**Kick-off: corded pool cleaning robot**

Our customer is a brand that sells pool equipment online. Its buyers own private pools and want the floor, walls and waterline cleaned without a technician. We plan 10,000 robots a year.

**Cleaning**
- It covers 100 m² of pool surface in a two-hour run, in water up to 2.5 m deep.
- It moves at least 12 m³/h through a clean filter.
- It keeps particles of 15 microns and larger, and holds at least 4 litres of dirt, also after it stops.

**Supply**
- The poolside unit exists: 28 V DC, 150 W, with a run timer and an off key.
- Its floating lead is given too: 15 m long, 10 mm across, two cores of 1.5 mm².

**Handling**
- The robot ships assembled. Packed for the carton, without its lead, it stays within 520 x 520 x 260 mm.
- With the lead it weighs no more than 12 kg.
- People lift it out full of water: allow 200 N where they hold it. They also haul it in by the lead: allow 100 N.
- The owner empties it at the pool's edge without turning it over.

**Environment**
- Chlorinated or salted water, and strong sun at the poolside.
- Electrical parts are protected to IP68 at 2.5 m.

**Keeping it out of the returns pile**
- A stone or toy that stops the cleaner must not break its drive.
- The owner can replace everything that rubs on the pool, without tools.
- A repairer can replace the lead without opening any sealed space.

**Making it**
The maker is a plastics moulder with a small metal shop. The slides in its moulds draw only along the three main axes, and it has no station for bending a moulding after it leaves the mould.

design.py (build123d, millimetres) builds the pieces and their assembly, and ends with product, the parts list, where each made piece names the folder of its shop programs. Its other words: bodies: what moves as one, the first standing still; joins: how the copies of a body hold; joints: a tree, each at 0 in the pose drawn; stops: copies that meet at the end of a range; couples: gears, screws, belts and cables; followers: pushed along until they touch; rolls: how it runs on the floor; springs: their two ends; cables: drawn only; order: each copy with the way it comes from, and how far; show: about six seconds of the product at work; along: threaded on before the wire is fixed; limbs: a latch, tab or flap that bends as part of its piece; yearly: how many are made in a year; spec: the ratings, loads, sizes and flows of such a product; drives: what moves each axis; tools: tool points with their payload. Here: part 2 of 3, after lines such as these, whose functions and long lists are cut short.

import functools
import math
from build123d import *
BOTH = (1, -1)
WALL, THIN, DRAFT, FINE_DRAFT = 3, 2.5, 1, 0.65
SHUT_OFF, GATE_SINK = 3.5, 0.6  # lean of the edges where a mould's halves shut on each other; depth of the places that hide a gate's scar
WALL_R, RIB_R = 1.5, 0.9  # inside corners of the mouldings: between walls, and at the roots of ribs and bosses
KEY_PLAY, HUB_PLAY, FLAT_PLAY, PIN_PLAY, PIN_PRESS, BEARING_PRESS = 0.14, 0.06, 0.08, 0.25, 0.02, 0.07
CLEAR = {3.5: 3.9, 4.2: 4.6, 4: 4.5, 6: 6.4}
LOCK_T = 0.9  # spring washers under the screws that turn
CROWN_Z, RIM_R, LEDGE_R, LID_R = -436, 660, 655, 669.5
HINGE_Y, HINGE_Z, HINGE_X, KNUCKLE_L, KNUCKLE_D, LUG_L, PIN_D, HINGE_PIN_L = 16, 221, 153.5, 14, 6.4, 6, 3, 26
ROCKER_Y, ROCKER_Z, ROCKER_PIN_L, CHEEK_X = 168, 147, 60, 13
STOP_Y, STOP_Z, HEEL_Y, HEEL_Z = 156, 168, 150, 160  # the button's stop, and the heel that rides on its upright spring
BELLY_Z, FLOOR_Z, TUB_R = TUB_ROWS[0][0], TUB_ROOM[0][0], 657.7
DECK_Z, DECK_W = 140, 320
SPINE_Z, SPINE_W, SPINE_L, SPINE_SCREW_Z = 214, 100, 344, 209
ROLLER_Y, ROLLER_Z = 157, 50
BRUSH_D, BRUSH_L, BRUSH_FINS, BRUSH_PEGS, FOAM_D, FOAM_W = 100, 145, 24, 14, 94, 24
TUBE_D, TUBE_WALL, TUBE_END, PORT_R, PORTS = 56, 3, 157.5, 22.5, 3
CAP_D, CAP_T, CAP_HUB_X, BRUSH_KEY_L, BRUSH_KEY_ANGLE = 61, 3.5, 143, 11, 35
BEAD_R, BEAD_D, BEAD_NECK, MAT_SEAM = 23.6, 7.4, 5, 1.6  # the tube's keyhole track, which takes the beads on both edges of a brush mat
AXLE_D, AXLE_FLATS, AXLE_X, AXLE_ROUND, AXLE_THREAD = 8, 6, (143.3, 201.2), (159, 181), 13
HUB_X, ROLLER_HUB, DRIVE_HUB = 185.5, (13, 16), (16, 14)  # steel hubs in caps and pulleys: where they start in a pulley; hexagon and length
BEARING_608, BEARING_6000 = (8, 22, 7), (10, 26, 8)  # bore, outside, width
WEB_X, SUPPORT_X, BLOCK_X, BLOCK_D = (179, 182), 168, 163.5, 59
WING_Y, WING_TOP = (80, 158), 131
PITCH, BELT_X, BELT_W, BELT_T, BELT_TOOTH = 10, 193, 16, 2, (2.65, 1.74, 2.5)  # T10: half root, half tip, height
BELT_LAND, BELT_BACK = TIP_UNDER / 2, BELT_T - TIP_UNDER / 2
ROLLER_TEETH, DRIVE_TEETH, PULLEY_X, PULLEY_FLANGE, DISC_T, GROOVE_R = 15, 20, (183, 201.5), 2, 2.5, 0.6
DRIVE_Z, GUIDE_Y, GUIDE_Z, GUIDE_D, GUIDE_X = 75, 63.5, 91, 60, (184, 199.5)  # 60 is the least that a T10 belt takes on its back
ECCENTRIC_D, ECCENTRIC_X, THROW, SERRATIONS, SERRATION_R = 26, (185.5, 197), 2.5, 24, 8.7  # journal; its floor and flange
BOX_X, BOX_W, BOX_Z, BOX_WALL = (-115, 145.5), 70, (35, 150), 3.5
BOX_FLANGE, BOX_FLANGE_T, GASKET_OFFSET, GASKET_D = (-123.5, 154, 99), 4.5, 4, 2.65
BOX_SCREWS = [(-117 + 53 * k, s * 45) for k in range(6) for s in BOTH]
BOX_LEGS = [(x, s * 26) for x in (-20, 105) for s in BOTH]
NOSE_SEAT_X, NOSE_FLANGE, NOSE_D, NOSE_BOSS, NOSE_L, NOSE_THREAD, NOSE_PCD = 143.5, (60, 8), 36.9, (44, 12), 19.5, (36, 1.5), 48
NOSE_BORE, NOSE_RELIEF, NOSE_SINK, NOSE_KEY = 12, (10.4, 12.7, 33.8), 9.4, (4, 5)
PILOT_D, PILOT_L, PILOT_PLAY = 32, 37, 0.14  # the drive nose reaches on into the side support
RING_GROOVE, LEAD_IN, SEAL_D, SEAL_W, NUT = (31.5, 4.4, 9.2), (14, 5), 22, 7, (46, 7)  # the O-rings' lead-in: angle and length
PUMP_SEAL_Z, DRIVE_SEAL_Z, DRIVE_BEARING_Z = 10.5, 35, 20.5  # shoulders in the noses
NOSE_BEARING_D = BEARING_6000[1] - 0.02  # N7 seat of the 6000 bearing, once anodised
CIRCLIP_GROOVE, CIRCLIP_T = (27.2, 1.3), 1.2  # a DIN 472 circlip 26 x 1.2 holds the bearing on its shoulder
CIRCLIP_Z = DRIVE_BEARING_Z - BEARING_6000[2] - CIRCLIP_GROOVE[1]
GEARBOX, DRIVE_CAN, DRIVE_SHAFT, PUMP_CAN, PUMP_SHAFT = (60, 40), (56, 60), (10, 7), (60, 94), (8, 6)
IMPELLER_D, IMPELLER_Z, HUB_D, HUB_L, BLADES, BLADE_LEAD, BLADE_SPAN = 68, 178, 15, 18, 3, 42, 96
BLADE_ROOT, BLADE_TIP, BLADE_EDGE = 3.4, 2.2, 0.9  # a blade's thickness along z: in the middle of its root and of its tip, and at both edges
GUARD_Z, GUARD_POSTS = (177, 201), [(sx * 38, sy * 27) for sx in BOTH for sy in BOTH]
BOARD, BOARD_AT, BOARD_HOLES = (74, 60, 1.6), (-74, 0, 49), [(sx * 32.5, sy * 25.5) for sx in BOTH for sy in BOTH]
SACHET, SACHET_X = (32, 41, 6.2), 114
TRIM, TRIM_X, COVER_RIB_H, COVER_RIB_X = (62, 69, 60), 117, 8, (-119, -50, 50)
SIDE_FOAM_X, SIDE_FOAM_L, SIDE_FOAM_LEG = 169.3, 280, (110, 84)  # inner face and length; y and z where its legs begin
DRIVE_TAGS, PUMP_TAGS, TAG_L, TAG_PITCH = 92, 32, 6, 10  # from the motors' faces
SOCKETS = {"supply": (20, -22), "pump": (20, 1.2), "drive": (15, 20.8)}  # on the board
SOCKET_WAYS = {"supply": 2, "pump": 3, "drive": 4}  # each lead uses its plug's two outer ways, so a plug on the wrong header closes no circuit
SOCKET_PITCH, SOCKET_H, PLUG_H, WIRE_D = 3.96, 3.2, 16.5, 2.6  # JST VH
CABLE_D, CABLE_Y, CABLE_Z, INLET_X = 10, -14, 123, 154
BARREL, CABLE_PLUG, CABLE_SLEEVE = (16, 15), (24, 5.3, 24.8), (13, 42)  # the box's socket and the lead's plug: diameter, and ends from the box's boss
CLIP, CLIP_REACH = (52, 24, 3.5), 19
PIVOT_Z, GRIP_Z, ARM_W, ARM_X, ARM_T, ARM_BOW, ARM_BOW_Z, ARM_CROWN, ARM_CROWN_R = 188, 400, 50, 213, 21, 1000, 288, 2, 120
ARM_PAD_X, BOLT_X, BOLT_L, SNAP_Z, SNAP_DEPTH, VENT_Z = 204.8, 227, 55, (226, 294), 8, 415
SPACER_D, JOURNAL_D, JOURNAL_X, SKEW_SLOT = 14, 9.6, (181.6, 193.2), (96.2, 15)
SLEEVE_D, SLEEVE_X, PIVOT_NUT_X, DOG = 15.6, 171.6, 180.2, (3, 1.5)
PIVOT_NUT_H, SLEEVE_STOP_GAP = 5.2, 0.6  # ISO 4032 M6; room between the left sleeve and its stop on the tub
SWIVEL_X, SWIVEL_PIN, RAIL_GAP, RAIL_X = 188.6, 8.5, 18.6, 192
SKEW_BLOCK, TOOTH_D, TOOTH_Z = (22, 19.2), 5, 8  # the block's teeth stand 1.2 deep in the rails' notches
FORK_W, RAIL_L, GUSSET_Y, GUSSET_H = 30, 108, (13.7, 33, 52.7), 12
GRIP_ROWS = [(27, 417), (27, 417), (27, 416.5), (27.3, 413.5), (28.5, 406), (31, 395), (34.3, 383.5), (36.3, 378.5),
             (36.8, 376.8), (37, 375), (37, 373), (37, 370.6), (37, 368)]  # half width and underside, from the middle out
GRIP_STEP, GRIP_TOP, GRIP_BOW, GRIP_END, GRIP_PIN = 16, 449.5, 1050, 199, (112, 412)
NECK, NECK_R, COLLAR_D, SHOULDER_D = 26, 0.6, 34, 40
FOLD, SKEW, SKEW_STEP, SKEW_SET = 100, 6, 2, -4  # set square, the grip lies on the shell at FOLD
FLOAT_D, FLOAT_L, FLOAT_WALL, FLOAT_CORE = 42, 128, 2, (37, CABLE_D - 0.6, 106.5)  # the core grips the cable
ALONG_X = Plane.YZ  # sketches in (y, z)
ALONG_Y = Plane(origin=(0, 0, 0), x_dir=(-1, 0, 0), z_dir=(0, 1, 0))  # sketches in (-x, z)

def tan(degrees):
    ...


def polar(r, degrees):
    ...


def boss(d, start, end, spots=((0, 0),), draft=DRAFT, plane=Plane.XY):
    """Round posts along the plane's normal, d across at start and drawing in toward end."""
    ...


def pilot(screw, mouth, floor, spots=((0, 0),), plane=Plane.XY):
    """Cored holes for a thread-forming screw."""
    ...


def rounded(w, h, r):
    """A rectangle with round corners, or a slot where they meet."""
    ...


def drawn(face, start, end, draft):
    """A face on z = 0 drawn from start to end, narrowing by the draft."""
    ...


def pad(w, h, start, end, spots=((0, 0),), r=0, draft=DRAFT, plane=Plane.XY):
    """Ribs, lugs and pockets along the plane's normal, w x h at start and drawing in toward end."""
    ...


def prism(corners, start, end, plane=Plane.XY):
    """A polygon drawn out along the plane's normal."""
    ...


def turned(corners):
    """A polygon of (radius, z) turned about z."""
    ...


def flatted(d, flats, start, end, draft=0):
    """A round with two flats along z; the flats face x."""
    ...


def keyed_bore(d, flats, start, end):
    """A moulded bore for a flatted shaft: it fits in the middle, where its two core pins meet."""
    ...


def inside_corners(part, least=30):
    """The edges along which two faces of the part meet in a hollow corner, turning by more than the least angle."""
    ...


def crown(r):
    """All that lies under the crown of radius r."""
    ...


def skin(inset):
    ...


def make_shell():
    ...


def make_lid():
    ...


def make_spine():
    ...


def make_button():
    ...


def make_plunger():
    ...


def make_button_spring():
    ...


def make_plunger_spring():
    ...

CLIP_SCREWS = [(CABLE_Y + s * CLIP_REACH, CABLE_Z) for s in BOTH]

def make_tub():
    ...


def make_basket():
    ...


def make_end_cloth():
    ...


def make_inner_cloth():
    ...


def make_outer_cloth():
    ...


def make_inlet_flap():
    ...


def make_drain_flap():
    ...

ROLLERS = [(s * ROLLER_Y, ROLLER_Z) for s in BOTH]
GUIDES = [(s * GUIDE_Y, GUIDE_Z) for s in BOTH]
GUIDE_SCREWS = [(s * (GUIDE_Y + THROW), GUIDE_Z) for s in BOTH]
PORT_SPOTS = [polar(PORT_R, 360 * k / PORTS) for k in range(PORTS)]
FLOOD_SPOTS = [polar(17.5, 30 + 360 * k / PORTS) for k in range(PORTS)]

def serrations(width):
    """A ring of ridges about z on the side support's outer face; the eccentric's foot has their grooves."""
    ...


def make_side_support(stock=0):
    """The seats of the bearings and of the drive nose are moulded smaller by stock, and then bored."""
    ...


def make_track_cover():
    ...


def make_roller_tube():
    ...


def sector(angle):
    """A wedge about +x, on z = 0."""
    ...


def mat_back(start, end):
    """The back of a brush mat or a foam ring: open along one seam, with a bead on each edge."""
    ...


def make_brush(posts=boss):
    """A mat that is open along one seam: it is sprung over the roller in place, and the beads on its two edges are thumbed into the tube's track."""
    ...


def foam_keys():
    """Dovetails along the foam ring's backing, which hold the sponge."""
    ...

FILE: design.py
def make_foam_backing():
    """It sits in the tube's track like a brush mat, so that the foam ring can be changed with the roller in place."""
    with BuildPart() as backing:
        add(mat_back(-FOAM_W / 2, FOAM_W / 2))
        add(foam_keys())
    return backing.part


def make_foam_ring():
    """Sponge cast round its backing, and open along the same seam."""
    with BuildPart() as ring:
        Cylinder(FOAM_D / 2, FOAM_W)
        Hole(CAP_D / 2)
        add(foam_keys(), mode=Mode.SUBTRACT)
        Box(FOAM_D, MAT_SEAM, 2 * FOAM_W, align=(Align.MAX, Align.CENTER, Align.CENTER), mode=Mode.SUBTRACT)
    return ring.part


def hub_room(hub, start):
    """A steel hub's hexagon; two of its flats face x, like those of its bore."""
    return Rot(0, 0, 30) * hexagon(hub[0], start, start + hub[1])


def steel_hub(hub, d, flats):
    """It takes the torque from a shaft's flats, and spreads it into the acetal that is moulded over it."""
    with BuildPart() as part:
        add(hub_room(hub, 0))
        add(flatted(d + HUB_PLAY, flats + HUB_PLAY, 0, hub[1]), mode=Mode.SUBTRACT)
    return part.part


def make_roller_hub():
    return steel_hub(ROLLER_HUB, AXLE_D, AXLE_FLATS)


def make_drive_hub():
    return steel_hub(DRIVE_HUB, *DRIVE_SHAFT)


def make_roller_cap():
    face, bearing, r = TUBE_END + CAP_T, WEB_X[0] - BEARING_608[2], TUBE_D / 2 - TUBE_WALL
    with BuildPart() as key:  # it drives the brush
        add(drawn(sector(BRUSH_KEY_ANGLE), TUBE_END, TUBE_END - BRUSH_KEY_L, DRAFT))
        add(boss(CAP_D, TUBE_END, TUBE_END - BRUSH_KEY_L), mode=Mode.INTERSECT)
        add(boss(TUBE_D + 0.3, TUBE_END, TUBE_END - BRUSH_KEY_L, draft=-FINE_DRAFT), mode=Mode.SUBTRACT)
    with BuildPart() as cap:
        add(boss(2 * r - 0.2, TUBE_END, TUBE_END - 10, draft=FINE_DRAFT))  # spigot in the tube
        add(boss(2 * r - 4.8, TUBE_END, TUBE_END - 10, draft=-FINE_DRAFT), mode=Mode.SUBTRACT)
        for k in range(PORTS):
            add(Rot(0, 0, 60 + 360 * k / PORTS) * pad(r - 5, 2, TUBE_END, TUBE_END - 9, [(r / 2 + 1, 0)])[0])
        add(boss(9, TUBE_END, TUBE_END - 10, PORT_SPOTS, -DRAFT) + boss(BEAD_D + 6.4, TUBE_END, TUBE_END - 10, [(-BEAD_R, 0)], -DRAFT), mode=Mode.SUBTRACT)
        add(boss(CAP_D, TUBE_END, face) + boss(ROLLER_HUB[0] + 6.5, TUBE_END, CAP_HUB_X) + boss(12.4, face, bearing) + [key.part])
        add([hub_room(ROLLER_HUB, CAP_HUB_X), *boss(AXLE_D + KEY_PLAY, AXLE_ROUND[0], bearing, draft=-FINE_DRAFT)], mode=Mode.SUBTRACT)
        add(boss(CLEAR[3.5], TUBE_END, face, PORT_SPOTS, 0), mode=Mode.SUBTRACT)
        add(boss(7, TUBE_END, face, FLOOD_SPOTS, -DRAFT), mode=Mode.SUBTRACT)  # the tube floods and drains through these
    return cap.part


def make_roller_axle():
    (start, end), r = AXLE_X, AXLE_D / 2
    with BuildPart() as axle:
        add(turned([(0, start), (r - 0.5, start), (r, start + 0.5), (r, end - 0.5), (r - 0.5, end), (0, end)]))
        for z0, z1 in ((start, AXLE_ROUND[0]), (AXLE_ROUND[1], end)):
            add(pad(2, AXLE_D, z0, z1, [(s * ((AXLE_FLATS - FLAT_PLAY) / 2 + 1), 0) for s in BOTH], draft=0), mode=Mode.SUBTRACT)
        for z, way in ((start, 1), (end, -1)):  # M4
            add(turned([(0, z), (2.3, z), (2, z + way * 0.3), (2, z + way * AXLE_THREAD), (1.65, z + way * AXLE_THREAD), (1.65, z + way * (AXLE_THREAD + 3)),
                        (0, z + way * (AXLE_THREAD + 3.6))]), mode=Mode.SUBTRACT)
    return axle.part


def pitch_r(teeth):
    return teeth * PITCH / (2 * math.pi)


def tip_r(teeth):
    """The teeth's tips at the flange, from where they draw in."""
    return pitch_r(teeth) - BELT_LAND + BELT_W / 2 * tan(FINE_DRAFT)


def pulley(teeth, d, hub, neck):
    """A T10 pulley with its inner flange, moulded over a steel hub; a groove lies on +x."""
    (start, end), r = PULLEY_X, tip_r(teeth)
    face, depth = start + PULLEY_FLANGE - 0.2, BELT_TOOTH[2] + 0.2
    with BuildPart() as part:
        add(boss(2 * r, face, end, draft=FINE_DRAFT))
        with BuildSketch(Plane.XY.offset(face)) as grooves:
            with PolarLocations(0, teeth):
                Polygon((r - depth, -1.95), (r + 1, -3.55), (r + 1, 3.55), (r - depth, 1.95), align=None)
            fillet(grooves.vertices(), GROOVE_R)
        extrude(amount=end - face, taper=-FINE_DRAFT, mode=Mode.SUBTRACT)
        add(boss(2 * (r - depth - 1.5), face, end, draft=-FINE_DRAFT), mode=Mode.SUBTRACT)
        add(boss(2 * r + 6.2, start, face, draft=0) + boss(hub[0] + 6.5, face, HUB_X + hub[1], draft=FINE_DRAFT) + boss(d + 4.2, start, neck))
        for k in range(5):
            add(Rot(0, 0, 72 * k) * pad(r - depth - 5, 1.8, face, end - 3, [((r - depth + 4) / 2, 0)], draft=FINE_DRAFT)[0])
        fillet([edge for edge in inside_corners(part.part) if edge.length > 2 and math.hypot(edge.center().X, edge.center().Y) < r - depth - 1], RIB_R)
        add([hub_room(hub, HUB_X), *boss(d + 0.3, HUB_X, neck, draft=-DRAFT)], mode=Mode.SUBTRACT)
    return part.part


def make_roller_pulley():
    return pulley(ROLLER_TEETH, AXLE_D, ROLLER_HUB, WEB_X[0])


def make_drive_pulley():
    return pulley(DRIVE_TEETH, DRIVE_SHAFT[0], DRIVE_HUB, NOSE_SEAT_X + PILOT_L + 1)


def make_pulley_disc():
    face, r = PULLEY_X[1], tip_r(ROLLER_TEETH)
    with BuildPart() as disc:
        add(boss(2 * r + 6.2, face, face + DISC_T))
        add(boss(2 * r - 8.5, face, face - 2, draft=3))  # pilot in the pulley's rim
        add(boss(2 * r - 12.5, face, face - 2, draft=-3) + boss(CLEAR[4], face, face + DISC_T, draft=0), mode=Mode.SUBTRACT)
    return disc.part


def make_guide_wheel():
    (start, end), hub_end, spoke = GUIDE_X, ECCENTRIC_X[1] - 0.3, (GUIDE_D - ECCENTRIC_D) / 2 - 3
    with BuildPart() as wheel:
        add(boss(GUIDE_D, start, end, draft=FINE_DRAFT))
        add(boss(GUIDE_D - 2 * THIN, start + THIN, end, draft=-FINE_DRAFT), mode=Mode.SUBTRACT)
        add(boss(ECCENTRIC_D + 5.6, start, hub_end) + boss(ECCENTRIC_D + 5.6, start, WEB_X[1] + 0.2))
        for k in range(8):
            add(Rot(0, 0, 45 * k) * pad(spoke, 1.8, start + 1, hub_end - 1, [((GUIDE_D + ECCENTRIC_D) / 4, 0)])[0])
        fillet([edge for edge in inside_corners(wheel.part) if edge.length > 2], RIB_R)
        add(boss(ECCENTRIC_D + 0.35, ECCENTRIC_X[1], WEB_X[1], draft=FINE_DRAFT), mode=Mode.SUBTRACT)
    return wheel.part


def make_eccentric():
    """The guide wheel's journal, THROW along +x from its screw. A pin key in the flange's notches turns it to tension the belt."""
    (floor, flange), middle = ECCENTRIC_X, [(THROW, 0)]
    with BuildPart() as eccentric:
        add(boss(ECCENTRIC_D, flange, WEB_X[1], middle, FINE_DRAFT) + boss(ECCENTRIC_D + 6, flange, GUIDE_X[1], middle))
        add(boss(ECCENTRIC_D - 2 * THIN, GUIDE_X[1], floor, middle) + boss(CLEAR[4.2], floor, WEB_X[1]), mode=Mode.SUBTRACT)
        add(pad(4, 4.4, GUIDE_X[1], flange, [(THROW, s * (ECCENTRIC_D / 2 + 2.5)) for s in BOTH]) + serrations(1.3), mode=Mode.SUBTRACT)
    return eccentric.part


def belt_path(driven):
    """Pitch line in (y, z), anticlockwise from the middle of the lower run: runs ("run", length) and wraps (signed radius, length)."""
    roller, guide = pitch_r(ROLLER_TEETH), -GUIDE_D / 2 - BELT_BACK
    wheels = [(*ROLLERS[0], roller), (*GUIDES[0], guide), *[(0, DRIVE_Z, pitch_r(DRIVE_TEETH))] * driven, (*GUIDES[1], guide), (*ROLLERS[1], roller)]
    steps, heading = [("run", ROLLER_Y)], 0
    for (y0, z0, r0), (y1, z1, r1) in zip(wheels, wheels[1:] + wheels[:1]):
        span = math.hypot(y1 - y0, z1 - z0)
        leave = math.atan2(z1 - z0, y1 - y0) - math.asin((r1 - r0) / span)
        steps += [(r0, abs(r0) * (math.copysign(1, r0) * (leave - heading) % math.tau)), ("run", math.sqrt(span ** 2 - (r1 - r0) ** 2))]
        heading = leave
    return steps[:-1] + steps[:1]


def on_belt(steps, s, h):
    """The point s along the pitch line and h outside it."""
    y, z, heading = 0, ROLLER_Z - pitch_r(ROLLER_TEETH), 0
    for r, length in steps:
        go = min(max(s, 0), length)
        if r == "run":
            y, z = y + go * math.cos(heading), z + go * math.sin(heading)
        else:
            turn = heading + go / r
            y, z, heading = y + r * (math.sin(turn) - math.sin(heading)), z - r * (math.cos(turn) - math.cos(heading)), turn
        s -= length
    return y + h * math.sin(heading), z - h * math.cos(heading)


def belt(driven):
    steps, (root, tip, height) = belt_path(driven), BELT_TOOTH
    length = sum(run for _, run in steps)
    teeth = round(length / PITCH)
    tooth = [(-root, -BELT_LAND), (-tip, -BELT_LAND - height), (tip, -BELT_LAND - height), (root, -BELT_LAND)]
    inside = Wire.make_polygon([on_belt(steps, (k + 0.5) * length / teeth + u, h) for k in range(teeth) for u, h in tooth])
    edges, s = [], 0
    for r, run in steps:
        a, b, c = (on_belt(steps, s + f * run, BELT_BACK) for f in (0, 0.5, 1))
        edges.append(Edge.make_line(a, c) if r == "run" else Edge.make_three_point_arc(a, b, c))
        s += run
    with BuildPart() as part:
        extrude(Face(Wire(edges), [inside]), amount=BELT_W / 2, both=True)
    return part.part


def make_drive_belt():
    return belt(True)


def make_link_belt():
    return belt(False)


# ---------------------------------------------------------------- sealed motor unit

BOX_MIDDLE, BOX_L = [(sum(BOX_X) / 2, 0)], BOX_X[1] - BOX_X[0]
BOX_FLOOR_Z, BOX_TOP_Z = BOX_Z[0] + BOX_WALL, BOX_Z[1] + BOX_WALL
DRIVE_FACE_X, PUMP_FACE_Z = NOSE_SEAT_X - NOSE_FLANGE[1], BOX_Z[1] - NOSE_FLANGE[1]
BOARD_SCREWS = [(BOARD_AT[0] + x, y) for x, y in BOARD_HOLES]
MOTOR_SCREWS = [polar(NOSE_PCD / 2, 45 + 90 * k) for k in range(4)]
NOSE_KEYS = [(s * NOSE_PCD / 2, 0) for s in BOTH]


def box_body(grow, top=BOX_Z[1]):
    spread = grow + (top - BOX_Z[1]) * tan(DRAFT)
    with BuildPart() as body:
        add(pad(BOX_L + 2 * spread, BOX_W + 2 * spread, top, BOX_FLOOR_Z - grow, BOX_MIDDLE, 4.5 + spread))
        fillet(body.faces().sort_by(Axis.Z)[0].edges(), min(WALL_R + grow, 4))  # outside, the legs need the flat
    return body.part


def box_flange(start, end):
    x0, x1, width = BOX_FLANGE
    return pad(x1 - x0, width, start, end, [((x0 + x1) / 2, 0)], 8)


def box_end_holes(socket_hole, reach=200):
    """Bore for the drive nose, and the hole for the M20 socket."""
    return boss(NOSE_D + 0.1, NOSE_SEAT_X - 1, reach, [(0, DRIVE_Z)], 0, ALONG_X) + boss(socket_hole, BOX_X[1] - 2, reach, [(CABLE_Y, CABLE_Z)], 0, ALONG_X)


def make_motor_box(socket_hole=20, lead_in=True):
    """The socket's thread and the O-ring's lead-in are cut after moulding."""
    top, floor = BOX_Z[1], BOX_FLOOR_Z
    with BuildPart() as groove:
        for grow, mode in ((GASKET_OFFSET + 1.8, Mode.ADD), (GASKET_OFFSET - 1.8, Mode.SUBTRACT)):
            add(pad(BOX_L + 2 * grow, BOX_W + 2 * grow, top, top - 2.05, BOX_MIDDLE, 4.5 + grow, 0), mode=mode)
        fillet(groove.faces().sort_by(Axis.Z)[0].edges(), 0.5)
    with BuildPart() as box:
        add([box_body(BOX_WALL), *box_flange(top, top - BOX_FLANGE_T)])
        add(boss(9.4, BOX_Z[0], FLOOR_Z, BOX_LEGS))
        add(boss(NOSE_BOSS[0], BOX_X[1], NOSE_SEAT_X + NOSE_BOSS[1], [(0, DRIVE_Z)], plane=ALONG_X))
        add(boss(27.6, BOX_X[1], INLET_X, [(CABLE_Y, CABLE_Z)], plane=ALONG_X))
        fillet(inside_corners(box.part), WALL_R)
        add([box_body(0), groove.part], mode=Mode.SUBTRACT)
        chamfer(box.faces().group_by(Axis.Z)[-1].sort_by(SortBy.AREA)[0].inner_wires()[0].edges(), 0.5)  # lead-in for the cover's pilot
        add(pad(GEARBOX[1] + 50, THIN, floor, DRIVE_Z - GEARBOX[0] / 2 - 0.1, [(NOSE_SEAT_X - 53, s * 22) for s in BOTH]))  # rails that key the gearbox
        add(pad(2, 44, floor, floor + 5, [(SACHET_X + s * (SACHET[0] / 2 + 1.2), 0) for s in BOTH]))  # pocket for the desiccant
        add(pad(30, THIN, floor, PUMP_FACE_Z - PUMP_CAN[1] - 4.8))  # the pump motor can sink no further than onto this rib
        add(boss(7, floor, BOARD_AT[2], BOARD_SCREWS))
        fillet(inside_corners(box.part), RIB_R)
        add(boss(8, top - 1, top - 13, BOX_SCREWS))
        add(pad(3, 2.6, floor, DRIVE_Z + 18, [(NOSE_SEAT_X + 1.5, s * 24) for s in BOTH], draft=0))  # the nose's flange bears on these
        add(pilot(3.5, top, top - 11, BOX_SCREWS) + pilot(4.2, FLOOR_Z, BOX_Z[0] - 1, BOX_LEGS), mode=Mode.SUBTRACT)
        add(pilot(2.9, BOARD_AT[2], floor + 0.5, BOARD_SCREWS), mode=Mode.SUBTRACT)
        add(box_end_holes(socket_hole), mode=Mode.SUBTRACT)
        if lead_in:
            add(boss(NOSE_D + 0.1, NOSE_SEAT_X + LEAD_IN[1], NOSE_SEAT_X, [(0, DRIVE_Z)], -LEAD_IN[0], ALONG_X), mode=Mode.SUBTRACT)
    return box.part


def make_box_cover():
    under, top = BOX_Z[1], BOX_TOP_Z
    with BuildPart() as cover:
        add(pad(BOX_L - 0.6, BOX_W - 0.6, under, under - 3, BOX_MIDDLE, 4.2, 3))  # pilot in the box
        add(pad(BOX_L - 4.6, BOX_W - 4.6, under, under - 3, BOX_MIDDLE, 2.2, -3), mode=Mode.SUBTRACT)
        add(box_flange(under, top))
        add(pad(BOX_L + 2 * GASKET_OFFSET, THIN, top, top + COVER_RIB_H, [(BOX_MIDDLE[0][0], s * (BOX_W / 2 + 1)) for s in BOTH]))  # ribs over the gasket
        bay = [TRIM_X + k * (TRIM[0] + WALL) / 2 for k in BOTH]  # and round the trim foam
        add(pad(THIN, BOX_W + 2 + THIN, top, top + COVER_RIB_H, [(x, 0) for x in (*bay, *COVER_RIB_X)]))
        add(boss(NOSE_BOSS[0], top, under + NOSE_BOSS[1]) + boss(9, top, GUARD_Z[0], GUARD_POSTS))
        fillet(inside_corners(cover.part), RIB_R)
        add(boss(NOSE_KEY[0], under, under - NOSE_KEY[1], NOSE_KEYS))  # these pegs key the pump's nose against turning
        add(boss(NOSE_D + 0.4, under, under + NOSE_BOSS[1], draft=FINE_DRAFT) + boss(CLEAR[3.5], under, top, BOX_SCREWS, -DRAFT), mode=Mode.SUBTRACT)
        add(boss(NOSE_D + 0.1, under + LEAD_IN[1] - 0.5, under, draft=-LEAD_IN[0]), mode=Mode.SUBTRACT)  # lead-in for the O-ring
        add(pilot(3.5, GUARD_Z[0], top, GUARD_POSTS), mode=Mode.SUBTRACT)
    return cover.part


def make_trim_foam():
    with BuildPart() as block:
        Box(*TRIM, align=(Align.CENTER, Align.CENTER, Align.MIN))
    return block.part


def make_side_foam():
    """It fills the room between tub and shell on the drive's side, grips the ends of the rails and stands on the support's wings."""
    half, (leg_y, leg_z) = SIDE_FOAM_L / 2, SIDE_FOAM_LEG
    with BuildPart() as foam:
        add(pad(SIDE_FOAM_L, 100, SIDE_FOAM_X, 210, [(0, WING_TOP + 50)], draft=0, plane=ALONG_X))
        add(pad(half - leg_y, WING_TOP - leg_z, WEB_X[1] + 1, 210, [(s * (half + leg_y) / 2, (WING_TOP + leg_z) / 2) for s in BOTH], draft=0, plane=ALONG_X))
        add(crown(LEDGE_R - THIN - 0.1), mode=Mode.INTERSECT)
        add(skin(WALL + 0.1), mode=Mode.INTERSECT)
        add(pad(RAIL_L - 1.2, RAIL_GAP + 2 * GUSSET_H + 16, 160, 210, [(0, PIVOT_Z + 5)], draft=0, plane=ALONG_X), mode=Mode.SUBTRACT)
        add(pad(CLIP[0] + 4, CLIP[1] + 4, 160, 210, [(CABLE_Y, CABLE_Z)], 4, 0, ALONG_X), mode=Mode.SUBTRACT)
    return foam.part


def make_cable_clip():
    """A fork behind the shoulder of the lead's plug: it keeps the plug in its socket, and leads the cable's pull into the tub."""
    (length, height, t), face, slot = CLIP, WEB_X[0], CABLE_SLEEVE[0] + 0.6
    with BuildPart() as clip:
        add(pad(length, height, face, face + t, [(CABLE_Y, CABLE_Z)], 6, plane=ALONG_X) + boss(12.6, face, face - 2, CLIP_SCREWS, plane=ALONG_X))
        add(boss(9.2, face, face - 2, CLIP_SCREWS, -3, ALONG_X) + boss(CLEAR[4.2], face, face + t, CLIP_SCREWS, -DRAFT, ALONG_X), mode=Mode.SUBTRACT)
        add(pad(slot, slot + height, face, face + t, [(CABLE_Y, CABLE_Z - height / 2)], slot / 2, -DRAFT, ALONG_X), mode=Mode.SUBTRACT)
    return clip.part


def make_gasket():
    with BuildPart() as cord:
        path = Pos(*BOX_MIDDLE[0]) * rounded(BOX_L + 2 * GASKET_OFFSET, BOX_W + 2 * GASKET_OFFSET, 4.5 + GASKET_OFFSET).outer_wire()
        with BuildSketch(Plane(path @ 0, z_dir=path % 0)):
            Circle(GASKET_D / 2)
        sweep(path=path)
    return cord.part


def nose(front, mouth):
    """A motor's nose carries two shaft seals and leads the heat to the water; the flange bears on z = 0. front: its outline from the thread's end round to the bore's mouth."""
    (flange, t), (root, ring_start, ring_end), (relief_start, relief_end, relief_d) = NOSE_FLANGE, RING_GROOVE, NOSE_RELIEF
    r, thread = NOSE_D / 2, NOSE_THREAD[0] / 2
    with BuildPart() as part:
        with BuildSketch(Plane.XZ):
            Polygon((mouth / 2, 0.5 - t), (mouth / 2 + 0.5, -t), (flange / 2, -t), (flange / 2, 0), (r, 0), (r, ring_start), (root / 2, ring_start), (root / 2, ring_end),
                    (r, ring_end), (r, relief_start), (relief_d / 2, relief_start), (relief_d / 2, relief_end), (thread, relief_end), (thread, NOSE_L - 1),
                    (thread - 1, NOSE_L), *front, align=None)
        revolve(axis=Axis.Z)
        with Locations(*MOTOR_SCREWS):
            CounterSinkHole(CLEAR[4] / 2, NOSE_SINK / 2, t, 90)
    return part.part


def make_motor_nose():
    """The pump's nose, with two holes for the cover's pegs."""
    bore = NOSE_BORE / 2
    with BuildPart() as part:
        add(nose([(bore, NOSE_L), (bore, PUMP_SEAL_Z), (SEAL_D / 2, PUMP_SEAL_Z)], SEAL_D))
        with Locations(*NOSE_KEYS):
            Hole(CLEAR[4] / 2)
    return part.part

def make_drive_nose():
    """One bore centres the gearbox and holds the 6000 bearing, dry behind the seals; the pilot leads the belt's pull into the side support."""
    r, bore, seal, seat = PILOT_D / 2, NOSE_BORE / 2, SEAL_D / 2, NOSE_BEARING_D / 2
    groove, groove_end = CIRCLIP_GROOVE[0] / 2, CIRCLIP_Z + CIRCLIP_GROOVE[1]
    return nose([(r, NOSE_L), (r, PILOT_L - 1), (r - 1, PILOT_L), (bore, PILOT_L), (bore, DRIVE_SEAL_Z), (seal, DRIVE_SEAL_Z), (seal, DRIVE_BEARING_Z + 0.5),
                 (seal + 0.5, DRIVE_BEARING_Z), (seat, DRIVE_BEARING_Z), (seat, groove_end), (groove, groove_end), (groove, CIRCLIP_Z), (seat, CIRCLIP_Z)], 2 * seat)


def make_impeller():
    with BuildPart() as impeller:
        add(boss(HUB_D, HUB_L / 2, 0, draft=FINE_DRAFT) + boss(HUB_D, HUB_L / 2, HUB_L, draft=FINE_DRAFT))
        add([Rot(0, 0, 360 * k / BLADES) * blade() for k in range(BLADES)])
        add(keyed_bore(*PUMP_SHAFT, 0, HUB_L), mode=Mode.SUBTRACT)
    return impeller.part


def blade():
    """One blade about the hub's middle, with a helical face and a crowned back; turning anticlockwise from above, it lifts the water."""
    inner, outer, sections = HUB_D / 2 - 1, IMPELLER_D / 2, []
    for k in range(-3, 4):
        angle = BLADE_SPAN * k / 6
        face = (HUB_L + BLADE_EDGE) / 2 - BLADE_LEAD * angle / 360
        root, tip = (t - (t - BLADE_EDGE) * (k / 3) ** 2 for t in (BLADE_ROOT, BLADE_TIP))
        sections.append(Wire.make_polygon([(*polar(r, angle), face - t) for r, t in ((inner, root), (outer, tip), (outer, 0), (inner, 0))]))
    return Solid.make_loft(sections)


def make_impeller_guard():
    low, high = GUARD_Z
    with BuildPart() as guard:
        add(boss(IMPELLER_D + 9, low, high, draft=FINE_DRAFT) + boss(13, low - 2, low + 12, GUARD_POSTS))
        for x, y in GUARD_POSTS:
            add(Rot(0, 0, math.degrees(math.atan2(y, x))) * pad(7, THIN, low, low + 11, [(IMPELLER_D / 2 + 6, 0)])[0])
        add(boss(IMPELLER_D + 3, low, high, draft=-FINE_DRAFT) + boss(8.4, low + 12, low + THIN, GUARD_POSTS), mode=Mode.SUBTRACT)
        add(boss(8.5, low, low - 2, GUARD_POSTS, -5) + boss(CLEAR[3.5], low, low + THIN, GUARD_POSTS, 0), mode=Mode.SUBTRACT)
    return guard.part


def pin_row(lead):
    """Where the pins of that lead's header lie from its middle."""
    return [(k - (SOCKET_WAYS[lead] - 1) / 2) * SOCKET_PITCH for k in range(SOCKET_WAYS[lead])]


def make_control_board():
    with BuildPart() as board:
        with BuildSketch():
            Rectangle(*BOARD[:2])
            with Locations(*BOARD_HOLES):
                Circle(1.6, mode=Mode.SUBTRACT)
            with Locations(*[(x, y + pin) for lead, (x, y) in SOCKETS.items() for pin in pin_row(lead)]):
                Circle(0.85, mode=Mode.SUBTRACT)
        extrude(amount=BOARD[2])
    return board.part


# ---------------------------------------------------------------- handle and cable float

BOW_X = ARM_X - ARM_BOW  # the arms are bowed about an axis along y
ARM_MIDDLE, ARM_L = [(0, (PIVOT_Z + GRIP_Z) / 2)], GRIP_Z - PIVOT_Z + ARM_W
SNAP_Y, COVER_GAP = ARM_W / 2 - THIN - 0.2, 0.35
COVER_FOOT_Z = PIVOT_Z - ARM_W / 2 + THIN + COVER_GAP + GATE_SINK  # a flat under the cover keeps its gate's scar off the arm


def bow(depth):
    """All that lies inboard of the arm's inner face, moved out by depth."""
    return Solid.make_cylinder(ARM_BOW + depth, 200, Plane((BOW_X, -100, ARM_BOW_Z), x_dir=(-1, 0, 0), z_dir=(0, 1, 0)))


def bow_x(z, depth):
    return BOW_X + math.sqrt((ARM_BOW + depth) ** 2 - (z - ARM_BOW_Z) ** 2)


def cover_bow(depth):
    """All that lies inboard of the arm cover's crowned face, moved in by depth."""
    x, half = ARM_X + ARM_T + ARM_CROWN - depth, ARM_W / 2 + 3
    edge = x - half ** 2 / (2 * ARM_CROWN_R)
    with BuildLine(Plane.XY.offset(ARM_BOW_Z)) as section:
        ThreePointArc((edge, -half), (x, 0), (edge, half))
        Polyline((edge, half), (x - 60, half), (x - 60, -half), (edge, -half))
    return Solid.make_loft([section.wire().rotate(Axis((BOW_X, 0, ARM_BOW_Z), (0, 1, 0)), turn) for turn in range(-10, 11, 5)])


def arm_body(inset):
    with BuildPart() as body:
        add(pad(ARM_W - 2 * inset, ARM_L - 2 * inset, 238, 195, ARM_MIDDLE, ARM_W / 2 - inset, FINE_DRAFT, ALONG_X))
        add(bow(inset), mode=Mode.SUBTRACT)
        fillet(body.faces().sort_by(Axis.X)[0].edges(), max(3.5 - inset, WALL_R))
    return body.part


def stub_room(grow=0):
    """The hollow of the arm's stub, which the grip closes on."""
    top = [(0, GRIP_Z)]
    return (boss(SHOULDER_D - 2 * (THIN - grow), 212, GRIP_END + 0.3 + THIN - grow, top, plane=ALONG_X)
            + pad(NECK - 2 * (THIN - grow), NECK - 2 * (THIN - grow), 205, GRIP_END - 2 * THIN - 1, top, THIN + grow, plane=ALONG_X))


def snap_windows():
    """Each leans on the three sides where its pin shuts on the core; the fourth lies in the arm's wall."""
    windows = []
    for z, s in ((z, s) for z in SNAP_Z for s in BOTH):
        face, catch = bow_x(z, 0), bow_x(z, SNAP_DEPTH)
        window = pad(8, 7.9, face - 1, catch, [(s * (SNAP_Y - 1.3), z)], draft=SHUT_OFF, plane=ALONG_X)[0]
        windows.append(window & pad(8, 10, 200, catch, [(s * (SNAP_Y - 3.4), z)], draft=FINE_DRAFT, plane=ALONG_X)[0])
    return windows


def make_arm():
    top, pivot, along_x = [(0, GRIP_Z)], [(0, PIVOT_Z)], dict(plane=ALONG_X)
    with BuildPart() as ribs:  # the cover rests on them
        add(pad(ARM_W - 3, 2.2, 205, 236, [(0, z) for z in (PIVOT_Z, 258, 330, 370)], draft=FINE_DRAFT, **along_x))
        add(bow(THIN / 2), mode=Mode.SUBTRACT)
        add(cover_bow(THIN + 0.05), mode=Mode.INTERSECT)
        add(pad(17, 17, BOLT_X, 240, pivot, draft=-DRAFT, **along_x), mode=Mode.SUBTRACT)  # room for a 10 mm socket
    with BuildPart() as arm:
        add(arm_body(0))
        add(bow(ARM_T), mode=Mode.INTERSECT)
        add(boss(SHOULDER_D, 209, GRIP_END + 0.3, top, **along_x) + pad(NECK, NECK, GRIP_END + 1, GRIP_END - 4, top, 5, 0, ALONG_X))
        add(boss(COLLAR_D, GRIP_END - THIN - 0.3, GRIP_END - 2 * THIN - 0.3, top, **along_x))  # trapped in the grip
        fillet(inside_corners(arm.part), NECK_R)
        add([arm_body(THIN), *stub_room()], mode=Mode.SUBTRACT)
        fillet(inside_corners(arm.part), RIB_R)
        add(boss(SPACER_D, ARM_PAD_X + 4.5, BOLT_X, pivot, FINE_DRAFT, ALONG_X) + boss(SPACER_D + 1, ARM_PAD_X + 4.5, ARM_PAD_X, pivot, **along_x))
        add(ribs.solids())
        fillet([edge for edge in inside_corners(arm.part) if edge.length > 10], RIB_R)
        add(pad(DOG[0], SPACER_D - 1, ARM_PAD_X, ARM_PAD_X - DOG[1], pivot, **along_x))
        for z in SNAP_Z:  # catches for the cover, moulded through the windows
            add(pad(3, 6.5, bow_x(z, SNAP_DEPTH), bow_x(z, SNAP_DEPTH + THIN), [(s * (SNAP_Y + 0.4), z) for s in BOTH], draft=10, **along_x))
        add(snap_windows() + boss(CLEAR[6] - 0.2, BOLT_X, 200, pivot, -FINE_DRAFT, ALONG_X), mode=Mode.SUBTRACT)
    return arm.part


def arm_cover_plate():
    inset = THIN + COVER_GAP
    plate = pad(ARM_W - 2 * inset, ARM_L - 2 * inset, 240, 215, ARM_MIDDLE, ARM_W / 2 - inset, 0, ALONG_X)[0]
    return plate - pad(ARM_W, 10, 240, 215, [(0, COVER_FOOT_Z - 5)], draft=0, plane=ALONG_X)[0]


def arm_cover_legs():
    """Four snap legs."""
    y, legs = SNAP_Y - 2.2, []
    for z in SNAP_Z:
        catch, land, root = bow_x(z, SNAP_DEPTH) - 0.1, bow_x(z, ARM_T - 3), bow_x(z, ARM_T - 1)
        outline = [(root, y - 1), (catch - 3.5, y - 0.7), (catch - 3.5, y + 0.5), (catch - 0.8, y + 1.75), (catch, y + 1.75), (catch, y + 0.8), (land, y + 1),
                   (land, y + 2), (root, y + 2)]
        legs += [prism([(u, s * v) for u, v in outline], z - 4, z + 4) & pad(60, 6, root, catch - 4, [(0, z)], plane=ALONG_X)[0] for s in BOTH]
    return legs


def arm_cover_holes(start=215, end=240):
    """The hexagon keys the head of the M6 pivot bolt; the other hole lets the air out."""
    vent = Plane((0, 0, VENT_Z), x_dir=(0, 0, 1), z_dir=(1, 0, 0))
    return [ALONG_X.location * Pos(0, PIVOT_Z) * hexagon(10.4, start, end), vent.location * boss(4.6, start, end, draft=0)[0]]


def make_arm_cover():
    with BuildPart() as cover:
        add(arm_cover_plate())
        add(arm_cover_holes(), mode=Mode.SUBTRACT)
        add(cover_bow(0), mode=Mode.INTERSECT)
        add(cover_bow(THIN), mode=Mode.SUBTRACT)
        add(arm_cover_legs())
    return cover.part


def grip_section(x, half, under, inset, side, chamfer=0):
    """Across the grip: crowned top, sloping shoulders, flat flanks and a chamfered belly. side 1 gives the half at +y."""
    deep = inset + chamfer
    w, low, top, ease = half - deep, under + deep, GRIP_TOP - min(abs(x), 192) ** 2 / (2 * GRIP_BOW) - deep, 0.4 * deep
    half_outline = [(w - 9 + ease, low + 0.8), (w, low + 10 - ease), (w - 0.2, top - 15 + ease), (w - 11 + ease, top - 3)]
    with BuildSketch() as section:
        if side:
            Polygon((-inset, low), *half_outline, (-inset, top), align=None)
        else:
            Polygon(*half_outline, *[(-y, z) for y, z in half_outline[::-1]], align=None)
        fillet([v for v in section.vertices() if abs(v.X) > 6], max(6.5 - deep, 2) if side else 2)
    return ALONG_X.offset(x).location * section.wire()


def grip_rows(count=len(GRIP_ROWS)):
    return [(k * GRIP_STEP, *GRIP_ROWS[abs(k)]) for k in range(1 - count, count)]


@functools.cache
def grip_body(inset):
    sections = [grip_section(*row, inset, 1) for row in grip_rows()]
    with BuildPart() as body:
        add(Solid.make_loft(sections))
        for s, section in ((-1, sections[0]), (1, sections[-1])):  # chamfered ends
            x = s * (GRIP_END - inset)
            end = grip_section(x, *GRIP_ROWS[-1], inset, 1, 4.5 - 0.5 * inset).rotate(Axis((x, -inset, 0), (0, 0, 1)), s * FINE_DRAFT)
            add(Solid.make_loft([section, end], ruled=True))
    return body.part


def grip_necks(reach=GRIP_END + 1):
    """The notches for the arms' square necks: they hold these by their corners, and open toward the seam."""
    half, r = NECK / 2 + 0.15, 5.1
    with BuildSketch(mode=Mode.PRIVATE) as notch:
        floor, mouth = half - r * tan(SHUT_OFF), half + (half - r + 1) * tan(SHUT_OFF)
        Polygon((-1, -mouth), (half, -floor), (half, floor), (-1, mouth), align=None)
        fillet(notch.vertices().group_by(Axis.X)[-1], r)
    return [ALONG_X.location * Pos(0, GRIP_Z) * drawn(notch.face(), s * (GRIP_END - 6), s * reach, 0) for s in BOTH]


def grip_vents():
    """Three slits in the seam let the air out."""
    return pad(5, 1.6, 420, 460, [(x, 0) for x in (-178, 0, 178)], draft=0)


def make_grip_half():
    (x, z), wall = GRIP_PIN, GRIP_ROWS[7][0] - 1.4
    with BuildPart() as half:
        add(grip_body(0))
        add(grip_body(THIN), mode=Mode.SUBTRACT)
        fillet(inside_corners(half.part), WALL_R)
        add(boss(4.4, wall, -4, [(x, z)], FINE_DRAFT, ALONG_Y))  # a pin and a socket locate the halves
        add(boss(8, wall, 0, [(-x, z)], FINE_DRAFT, ALONG_Y))
        add(boss(3.8, 0, wall - 2, [(-x, z)], FINE_DRAFT, ALONG_Y), mode=Mode.SUBTRACT)
        add(grip_necks() + grip_vents(), mode=Mode.SUBTRACT)
    return half.part


def make_grip_foam():
    with BuildPart() as foam:
        add(Solid.make_loft([grip_section(*row, THIN + 1.2, 0) for row in grip_rows(len(GRIP_ROWS) - 1)]))
        add(boss(9, -40, 40, [(s * GRIP_PIN[0], GRIP_PIN[1]) for s in BOTH], 0, ALONG_Y), mode=Mode.SUBTRACT)
    return foam.part


def nut_slot(reach=SLEEVE_D):
    """The nut slides in from +y, and is then held both ways along the bolt."""
    flats, corner = 9.96, 9.96 * tan(30)
    return prism([(0, -corner), (flats / 2, -corner / 2), (flats / 2, reach), (-flats / 2, reach), (-flats / 2, -corner / 2)], PIVOT_NUT_X - PIVOT_NUT_H - 0.2, PIVOT_NUT_X)


def make_pivot_sleeve():  # the handle's journal; it keys the nut to the arm, whose cover keys the bolt's head
    with BuildPart() as sleeve:
        add(boss(JOURNAL_D, JOURNAL_X[0], JOURNAL_X[1] + DOG[1], draft=FINE_DRAFT) + boss(SLEEVE_D, JOURNAL_X[0], SLEEVE_X))
        add(pad(JOURNAL_D, JOURNAL_D, JOURNAL_X[1], ARM_PAD_X, [(s * (JOURNAL_D + DOG[0]) / 2, 0) for s in BOTH], draft=0), mode=Mode.SUBTRACT)  # two dogs stay
        add([nut_slot(), *boss(CLEAR[6], SLEEVE_X, PIVOT_NUT_X - PIVOT_NUT_H), *boss(CLEAR[6] - 0.2, PIVOT_NUT_X, ARM_PAD_X, draft=-FINE_DRAFT)], mode=Mode.SUBTRACT)
    return sleeve.part


def make_pivot_spacer():
    with BuildPart() as spacer:
        add(boss(SPACER_D, JOURNAL_X[1], ARM_PAD_X, draft=FINE_DRAFT))
        for face, way in ((JOURNAL_X[1], 1), (ARM_PAD_X, -1)):  # slots for the dogs of sleeve and arm
            add(pad(DOG[0] + 0.2, 2 * SPACER_D, face, face + way * (DOG[1] + 0.2), draft=0), mode=Mode.SUBTRACT)
        add(boss(CLEAR[6], ARM_PAD_X, JOURNAL_X[1], draft=-FINE_DRAFT), mode=Mode.SUBTRACT)
    return spacer.part


def swivel_bore(reach=20):
    return boss(JOURNAL_D + 0.15, JOURNAL_X[1] - SWIVEL_X, -reach, draft=-FINE_DRAFT, plane=ALONG_X)


def make_swivel():
    """Carries the left pivot and turns about z in the tub's forks when the handle is set askew; +x is outboard."""
    inner, outer, half = JOURNAL_X[0] + 0.2 - SWIVEL_X, JOURNAL_X[1] - 0.2 - SWIVEL_X, RAIL_GAP / 2 - 0.35
    with BuildPart() as swivel:
        add(boss(15, inner, outer, draft=0, plane=ALONG_X))
        for k in BOTH:
            add(boss(SWIVEL_PIN, k * 6, k * (half + 3.4), draft=DRAFT))
            add(pad(outer - inner, 11, k * 5, k * half, [((inner + outer) / 2, 0)], 1))
            add(boss(SWIVEL_PIN - 4.5, k * (half + 3.4), k * 8, draft=DRAFT), mode=Mode.SUBTRACT)
        add(swivel_bore(), mode=Mode.SUBTRACT)
    return swivel.part


def make_skew_block():
    """Rubber, squeezed between the tub's rails, where it can't roll: its teeth click into their notches, and its grip on the journal keeps the handle upright."""
    start, end = JOURNAL_X[0] + 0.2, JOURNAL_X[1] - 0.8
    with BuildPart() as block:
        with BuildSketch(Plane.XY.offset(start)):
            RectangleRounded(*SKEW_BLOCK, 2)
            with Locations(*[(0, s * TOOTH_Z) for s in BOTH]):
                Circle(TOOTH_D / 2)
            Circle(JOURNAL_D / 2 - 0.4, mode=Mode.SUBTRACT)
        extrude(amount=end - start)
    return block.part


def float_body(inset):
    with BuildPart() as body:
        Cylinder(FLOAT_D / 2 - inset, FLOAT_L - 2 * inset, rotation=(0, 90, 0))
        fillet(body.edges().filter_by(GeomType.CIRCLE), 14 - inset)
    return body.part


def float_tabs(side, grow, start, end):
    """Two tabs on one edge of a half lie in two notches of the other."""
    return pad(20 + 2 * grow, 6, start, end, [(s * 24, side * (FLOAT_D / 2 - 1.5)) for s in BOTH], draft=SHUT_OFF)


def make_float_half():
    with BuildPart() as half:
        add(float_body(0))
        add(float_body(FLOAT_WALL), mode=Mode.SUBTRACT)
        split(bisect_by=Plane.XY)
        add(pad(20, FLOAT_WALL - 0.2, 0, -4, [(s * 24, FLOAT_D / 2 - FLOAT_WALL / 2 - 0.1) for s in BOTH]))
        add(float_tabs(-1, 0.35, 0, 4.2) + boss(CABLE_D, -FLOAT_L, FLOAT_L, draft=0, plane=ALONG_X), mode=Mode.SUBTRACT)
    return half.part


def make_float_foam():
    with BuildPart() as foam:
        Cylinder(FLOAT_CORE[0] / 2, FLOAT_CORE[2])
        Hole(FLOAT_CORE[1] / 2)
    return foam.part


# ---------------------------------------------------------------- bought parts

def cross(d, top):
    return pad(0.55 * d, 0.14 * d, top + 1, top - 0.25 * d, draft=0) + pad(0.14 * d, 0.55 * d, top + 1, top - 0.25 * d, draft=0)


def tapping_screw(d, length):
    head, h = 1.9 * d, 0.83 * d
    with BuildPart() as screw:
        add(turned([(0, -length), (0.1 * d, -length), (d / 2, 0.8 * d - length), (d / 2, 0), (head / 2, 0), (head / 2, 0.55 * h), (0.33 * head, h), (0, h)]))
        add(cross(head, h), mode=Mode.SUBTRACT)
    return screw.part


def pan_screw(length):
    with BuildPart() as screw:  # ISO 7045 M4
        add(turned([(0, -length), (1.55, -length), (2, 0.5 - length), (2, 0), (4, 0), (4, 1.4), (2.45, 3.1), (0, 3.1)]))
        add(cross(8, 3.1), mode=Mode.SUBTRACT)
    return screw.part


def hexagon(flats, start, end):
    with BuildPart() as part:
        with BuildSketch(Plane.XY.offset(start)):
            RegularPolygon(flats / 2, 6, major_radius=False)
        extrude(amount=end - start)
    return part.part


def make_motor_screw():
    with BuildPart() as screw:  # ISO 10642 M4x16
        add(turned([(0, -16), (1.6, -16), (2, -15.6), (2, -2.48), (4.48, 0), (0, 0)]))
        add(hexagon(2.5, -1.8, 0), mode=Mode.SUBTRACT)
    return screw.part


def make_pivot_bolt():
    with BuildPart() as bolt:  # ISO 4017 M6
        add([hexagon(10, 0, 4), turned([(0, -BOLT_L), (2.4, -BOLT_L), (3, 0.6 - BOLT_L), (3, 0), (0, 0)])])
    return bolt.part


def nut(d, flats, h):
    with BuildPart() as part:
        add(hexagon(flats, 0, h))
        add(boss(d, 0, h, draft=0), mode=Mode.SUBTRACT)
    return part.part


def ring(bore, d, h):
    return turned([(bore / 2, 0), (d / 2, 0), (d / 2, h), (bore / 2, h)])


def dowel(length):
    r = PIN_D / 2
    return turned([(0, 0), (r - 0.3, 0), (r, 0.3), (r, length - 0.3), (r - 0.3, length), (0, length)])


def make_hinge_pin():
    with BuildPart() as pin:  # ISO 8742: three grooves swell its middle third
        add(dowel(HINGE_PIN_L))
        with Locations((0, 0, HINGE_PIN_L / 2)):
            with PolarLocations(PIN_D / 2, 3):
                Box(0.5, 0.5, HINGE_PIN_L / 3, rotation=(0, 0, 45), mode=Mode.SUBTRACT)
    return pin.part


def bearing_rings(bore, d, width):
    race = bore + 0.32 * (d - bore)
    return ring(bore, race, width), ring(race + 0.1, d, width)


def make_bearing_circlip():
    outer, back, lug, hole, gap = CIRCLIP_GROOVE[0] / 2, 2.8, 4.7, 2, 5.3
    reach, across = outer - lug + hole, gap / 2 + hole  # a plier hole from the middle of the ring, and of the gap
    turn = math.asin(across / reach)
    with BuildPart() as circlip:
        with BuildSketch() as flat:
            Circle(outer + back)
            with Locations((0, -0.2 * back)):
                Circle(outer - 0.8 * back, mode=Mode.SUBTRACT)  # off centre: the ring thins towards its lugs
            with Locations(Rot(0, 0, math.degrees(turn)) * Pos(-gap / 4, -outer)):
                Rectangle(2 * hole + gap / 2, 2 * lug)
            mirror(about=Plane.YZ)
            Circle(outer, mode=Mode.INTERSECT)
            Rectangle(gap, 2 * outer, align=(Align.CENTER, Align.MAX), mode=Mode.SUBTRACT)
            fillet(flat.vertices(), 0.2 * back)
            with Locations(*[(s * across, -reach * math.cos(turn)) for s in BOTH]):
                Circle(hole / 2, mode=Mode.SUBTRACT)
        extrude(amount=CIRCLIP_T)
    return circlip.part


def o_ring(bore, cord):
    with BuildPart() as part:
        Torus((bore + cord) / 2, cord / 2)
    return part.part


def shaft_seal(d, dust_lip):
    """Nitrile lip seal, d x 22 x 7; the spring side faces +z."""
    r, outer, w = d / 2, SEAL_D / 2, SEAL_W
    second = [(r + 1.4, 1.3), (r, 0.7), (r, 0.3)] * dust_lip
    return turned([(outer - 0.4, 0), (outer, 0.7), (outer, w - 0.7), (outer - 0.4, w), (outer - 1.6, w), (outer - 1.6, 2), (r + 2.1, 2),
                   (r + 2.4, 6.2), (r + 1.6, 6.6), (r, 5), (r + 1.4, 2), *second, (r + 1.6, 0)])


def motor_face(shaft, spigot):
    """Spigot, shaft hole and four M4 holes of a motor whose face lies on z = 0."""
    return boss(spigot - 0.1, 0, 3, draft=0), boss(shaft + 0.1, -20, 3, draft=0) + boss(4, 0, -10, MOTOR_SCREWS, 0)


def make_drive_motor():
    spigot, holes = motor_face(DRIVE_SHAFT[0], BEARING_6000[1])
    with BuildPart() as motor:
        add(pad(GEARBOX[0], GEARBOX[0], 0, -GEARBOX[1], r=5, draft=0) + boss(DRIVE_CAN[0], -GEARBOX[1], -GEARBOX[1] - DRIVE_CAN[1], draft=0) + spigot)
        add(pad(2.8, 0.8, DRIVE_CAN[0] / 2 - 1, DRIVE_CAN[0] / 2 + TAG_L, [(s * TAG_PITCH / 2, -DRIVE_TAGS) for s in BOTH], draft=0, plane=ALONG_Y))
        add(holes, mode=Mode.SUBTRACT)
    return motor.part


def make_pump_motor():
    spigot, holes = motor_face(PUMP_SHAFT[0], SEAL_D)
    with BuildPart() as motor:
        Cylinder(PUMP_CAN[0] / 2, PUMP_CAN[1], align=(Align.CENTER, Align.CENTER, Align.MAX))
        fillet(motor.edges().sort_by(Axis.Z)[0], 3)
        add(spigot + boss(26, -PUMP_CAN[1], -PUMP_CAN[1] - 4, draft=0))
        add(pad(2.8, 0.8, 1 - PUMP_CAN[0] / 2, -PUMP_CAN[0] / 2 - TAG_L, [(s * TAG_PITCH / 2, -PUMP_TAGS) for s in BOTH], draft=0, plane=ALONG_X))
        add(holes, mode=Mode.SUBTRACT)
    return motor.part


def motor_shaft(d, flats, shoulder, end):
    with BuildPart() as shaft:
        add([*boss(d, -19.9, shoulder, draft=0), flatted(d, flats, shoulder, end)])
        add(boss(4, end, end - 13, draft=0), mode=Mode.SUBTRACT)
    return shaft.part


def barrel(start):
    """The socket's barrel, with the flat that keys the plug."""
    return boss(BARREL[0], start, BARREL[1], draft=0)[0] - pad(BARREL[0], 4, start, BARREL[1], [(0, BARREL[0] / 2 + 0.5)], draft=0)[0]


def make_box_socket():
    """Potted two-pin bulkhead socket, M20 x 1.5, with two solder tags; its hexagon bears on z = 0."""
    with BuildPart() as socket:
        add([*boss(20, -8, 3, draft=0), hexagon(27, 0, 5) - ring(20, 26.2, 2), barrel(5)])
        add(pad(2.8, 0.8, -8, -8 - TAG_L, [(0, s * 2) for s in BOTH], draft=0))
        add(boss(2.5, BARREL[1], 6, [(s * 3.5, 0) for s in BOTH], 0), mode=Mode.SUBTRACT)
    return socket.part


def make_cable_plug():
    """Moulded on the lead's end; it seals on the socket's barrel."""
    (d, mouth, shoulder), (sleeve, end) = CABLE_PLUG, CABLE_SLEEVE
    with BuildPart() as plug:
        add(turned([(0, mouth), (d / 2 - 1, mouth), (d / 2, mouth + 1), (d / 2, shoulder), (sleeve / 2, shoulder), (sleeve / 2, shoulder + 6), (sleeve / 2 - 0.7, end), (0, end)]))
        add([barrel(mouth), *boss(CABLE_D, shoulder - 5, end, draft=0)], mode=Mode.SUBTRACT)
        add(boss(2.5, BARREL[1], 7, [(s * 3.5, 0) for s in BOTH], 0))
    return plug.part


def make_plug():
    """Round two-pin plug: the cable enters its sleeve at z = 0."""
    with BuildPart() as plug:
        add(turned([(CABLE_D / 2, 0), (7.2, 0), (7.2, 46), (12, 48), (13.5, 52), (13.5, 72), (15.5, 76), (15.5, 88), (14.5, 89), (14.5, 92),
                    (16, 93), (16, 103), (17, 104), (17, 116), (15.5, 119), (10.5, 119), (10.5, 126), (8.5, 126), (8.5, 112), (0, 112), (0, 40), (CABLE_D / 2, 40)]))
        add(pad(28, 8, 38, 48, r=3, draft=0) + boss(6, -7, 7, [(s * 10.5, 42.5) for s in BOTH], 0, ALONG_Y))  # cable clamp and its two screws
        add(boss(CABLE_D, 0, 40, draft=0), mode=Mode.SUBTRACT)
        add(boss(2.5, 112, 123, [(s * 4, 0) for s in BOTH], 0))
    return plug.part


def lead_socket(lead):
    """JST VH header with its lock wall at +y; the pins lie along x."""
    span = 2 * pin_row(lead)[-1]
    with BuildPart() as socket:
        add(pad(span + 3.9, 6.8, 0, SOCKET_H, [(0, -1.4)], draft=0) + pad(span + 1.5, 1.7, 0, 9.4, [(0, 2.85)], draft=0) + pad(span + 1.5, 0.5, 7.6, 9.4, [(0, 3.95)], draft=0))
        add(pad(1.14, 1.14, -3.7, 10.9, [(x, 0) for x in pin_row(lead)], draft=0))
    return socket.part


def lead_plug(lead):
    with BuildPart() as plug:
        add(pad(2 * pin_row(lead)[-1] + 3.9, 6.7, SOCKET_H, PLUG_H, [(0, -1.45)], draft=0) + pad(5, 4, 11, 12.5, [(0, 3.4)], draft=0))
        add(pad(5, 1.1, 6.3, PLUG_H - 1, [(0, 4.85)], draft=0) + pad(5, 0.6, 6.3, 7.5, [(0, 4.1)], draft=0))  # latch
        pins = [(x, 0) for x in pin_row(lead)]
        add(pad(1.2, 1.2, 0, 11.2, pins, draft=0) + pad(3, 3, PLUG_H - 3, PLUG_H, pins, draft=0), mode=Mode.SUBTRACT)
    return plug.part


def make_desiccant():
    with BuildPart() as sachet:
        Box(*SACHET, align=(Align.CENTER, Align.CENTER, Align.MIN))
        fillet(sachet.edges(), 3)
    return sachet.part


# ---------------------------------------------------------------- places

HALF_TURN = Rot(0, 0, 180)
SIDES = (Location(), HALF_TURN)  # rear and front, or right and left
ROLLER_PHASE = (math.degrees((PITCH / 2 - ROLLER_Y) / pitch_r(ROLLER_TEETH)) - 90) % (360 / ROLLER_TEETH)  # the grooves meet the belts' teeth
DRIVE_SHAFT_END, PUMP_SHAFT_END = HUB_X + DRIVE_HUB[1] - 0.3 - DRIVE_FACE_X, IMPELLER_Z + HUB_L - 0.3 - PUMP_FACE_Z
PLUG_AT, PLUG_WAY, PLUG_SWING = Vector(198, -90, 314), Vector(0, 0, -1).rotate(Axis.Y, -30), 40
FLOAT_AT = Vector(244, 178, FLOAT_D / 2)
COIL_TURNS, COIL_MIDDLE = 10, Vector(120, 0, 290)
COIL_ROWS = [((66, 212, 225), (200, 200, 190)), ((-14, 120, 370), (85, 125, 360)), ((-40, -10, 455), (42, -16, 455)), ((-8, -112, 434), (84, -120, 424)),
             ((76, -180, 320), (146, -174, 325)), ((174, -188, 186), (196, -176, 222)), ((226, -128, 132), (236, -122, 172)), ((256, 0, 112), (280, 0, 150)),
             ((215, 190, 118), (272, 168, 134))]  # the coil's first and last turn, from behind the body over the grip and round the right side


def on_axle(y, z, x=0, turn=0, side=1):
    """Local z along the robot's +x or -x from that point; local x is turned from +y toward +z."""
    return Plane((side * x, y, z), x_dir=(0, *polar(1, turn)), z_dir=(side, 0, 0)).location


def upward(x, y, z):
    return Location((x, y, z))


def downward(x, y, z):
    return Location((x, y, z), (180, 0, 0))


ROLLER_ENDS = [on_axle(y, ROLLER_Z, 0, turn, s) for y, turn in ((-ROLLER_Y, 180 - ROLLER_PHASE), (ROLLER_Y, ROLLER_PHASE)) for s in BOTH]  # front, then rear
GUIDE_AXLES = [on_axle(y, z, side=s) for s in BOTH for y, z in GUIDES]
ECCENTRICS = [on_axle(y, z, turn=180 * (y > 0), side=s) for s in BOTH for y, z in GUIDE_SCREWS]
DRIVE_AXLE = on_axle(0, DRIVE_Z, turn=90 + 180 / DRIVE_TEETH)
INLET = on_axle(CABLE_Y, CABLE_Z, INLET_X)
NOSES = [on_axle(0, DRIVE_Z, NOSE_SEAT_X), upward(0, 0, BOX_Z[1])]
HANDLE = Pos(-SWIVEL_X, 0, 0) * Rot(0, 0, SKEW_SET) * Pos(SWIVEL_X, 0, 0)
PIVOTS = [HANDLE * on_axle(0, PIVOT_Z, turn=180 * (s < 0), side=s) for s in BOTH]
FLOAT = Location(FLOAT_AT, (0, 0, 90))
SOCKET_PLACES = {lead: upward(*BOARD_AT) * Location((x, y, BOARD[2]), (0, 0, 90)) for lead, (x, y) in SOCKETS.items()}


def at(z):
    return Pos(0, 0, z)


if __name__ == "__main__":
    lid, button, basket, support, track_cover = make_lid(), make_button(), make_basket(), make_side_support(), make_track_cover()
    brush, tube, foam, cap, axle = make_brush(), make_roller_tube(), make_foam_ring(), make_roller_cap(), make_roller_axle()
    roller_pulley, disc, hub, guide, eccentric = make_roller_pulley(), make_pulley_disc(), make_roller_hub(), make_guide_wheel(), make_eccentric()
    arm, arm_cover, grip_half, spacer, float_half = make_arm(), make_arm_cover(), make_grip_half(), make_pivot_spacer(), make_float_half()
    end_cloth, inner_cloth, outer_cloth, inlet_flap, drain_flap = make_end_cloth(), make_inner_cloth(), make_outer_cloth(), make_inlet_flap(), make_drain_flap()
    plunger, plunger_spring, button_spring = make_plunger(), make_plunger_spring(), make_button_spring()
    small_screw, large_screw, shaft_screw = tapping_screw(3.5, 13), tapping_screw(4.2, 13), pan_screw(12)
    washer, lock = ring(4.3, 12, 1), ring(4.1, 7.6, LOCK_T)
    inner_608, outer_608 = bearing_rings(*BEARING_608)
    inner_6000, outer_6000 = bearing_rings(*BEARING_6000)
    assembly = Compound(children=[
        Location() * make_tub(),  # Tub-1
        Location() * make_shell(),  # Shell-1
        Location() * make_spine(),  # Spine-1
        *[on_axle(0, SPINE_SCREW_Z, 168.8, side=s) * small_screw for s in BOTH],  # Spine screw
        *[side * lid for side in SIDES],  # Lid
        *[on_axle(y, HINGE_Z, HINGE_X - HINGE_PIN_L / 2, side=s) * make_hinge_pin() for y in (HINGE_Y, -HINGE_Y) for s in BOTH],  # Hinge pin
        *[side * button for side in SIDES],  # Button
        *[side * on_axle(ROCKER_Y, ROCKER_Z, -ROCKER_PIN_L / 2) * dowel(ROCKER_PIN_L) for side in SIDES],  # Button pin
        *[side * upward(CHEEK_X, HEEL_Y, DECK_Z) * button_spring for side in SIDES],  # Button spring
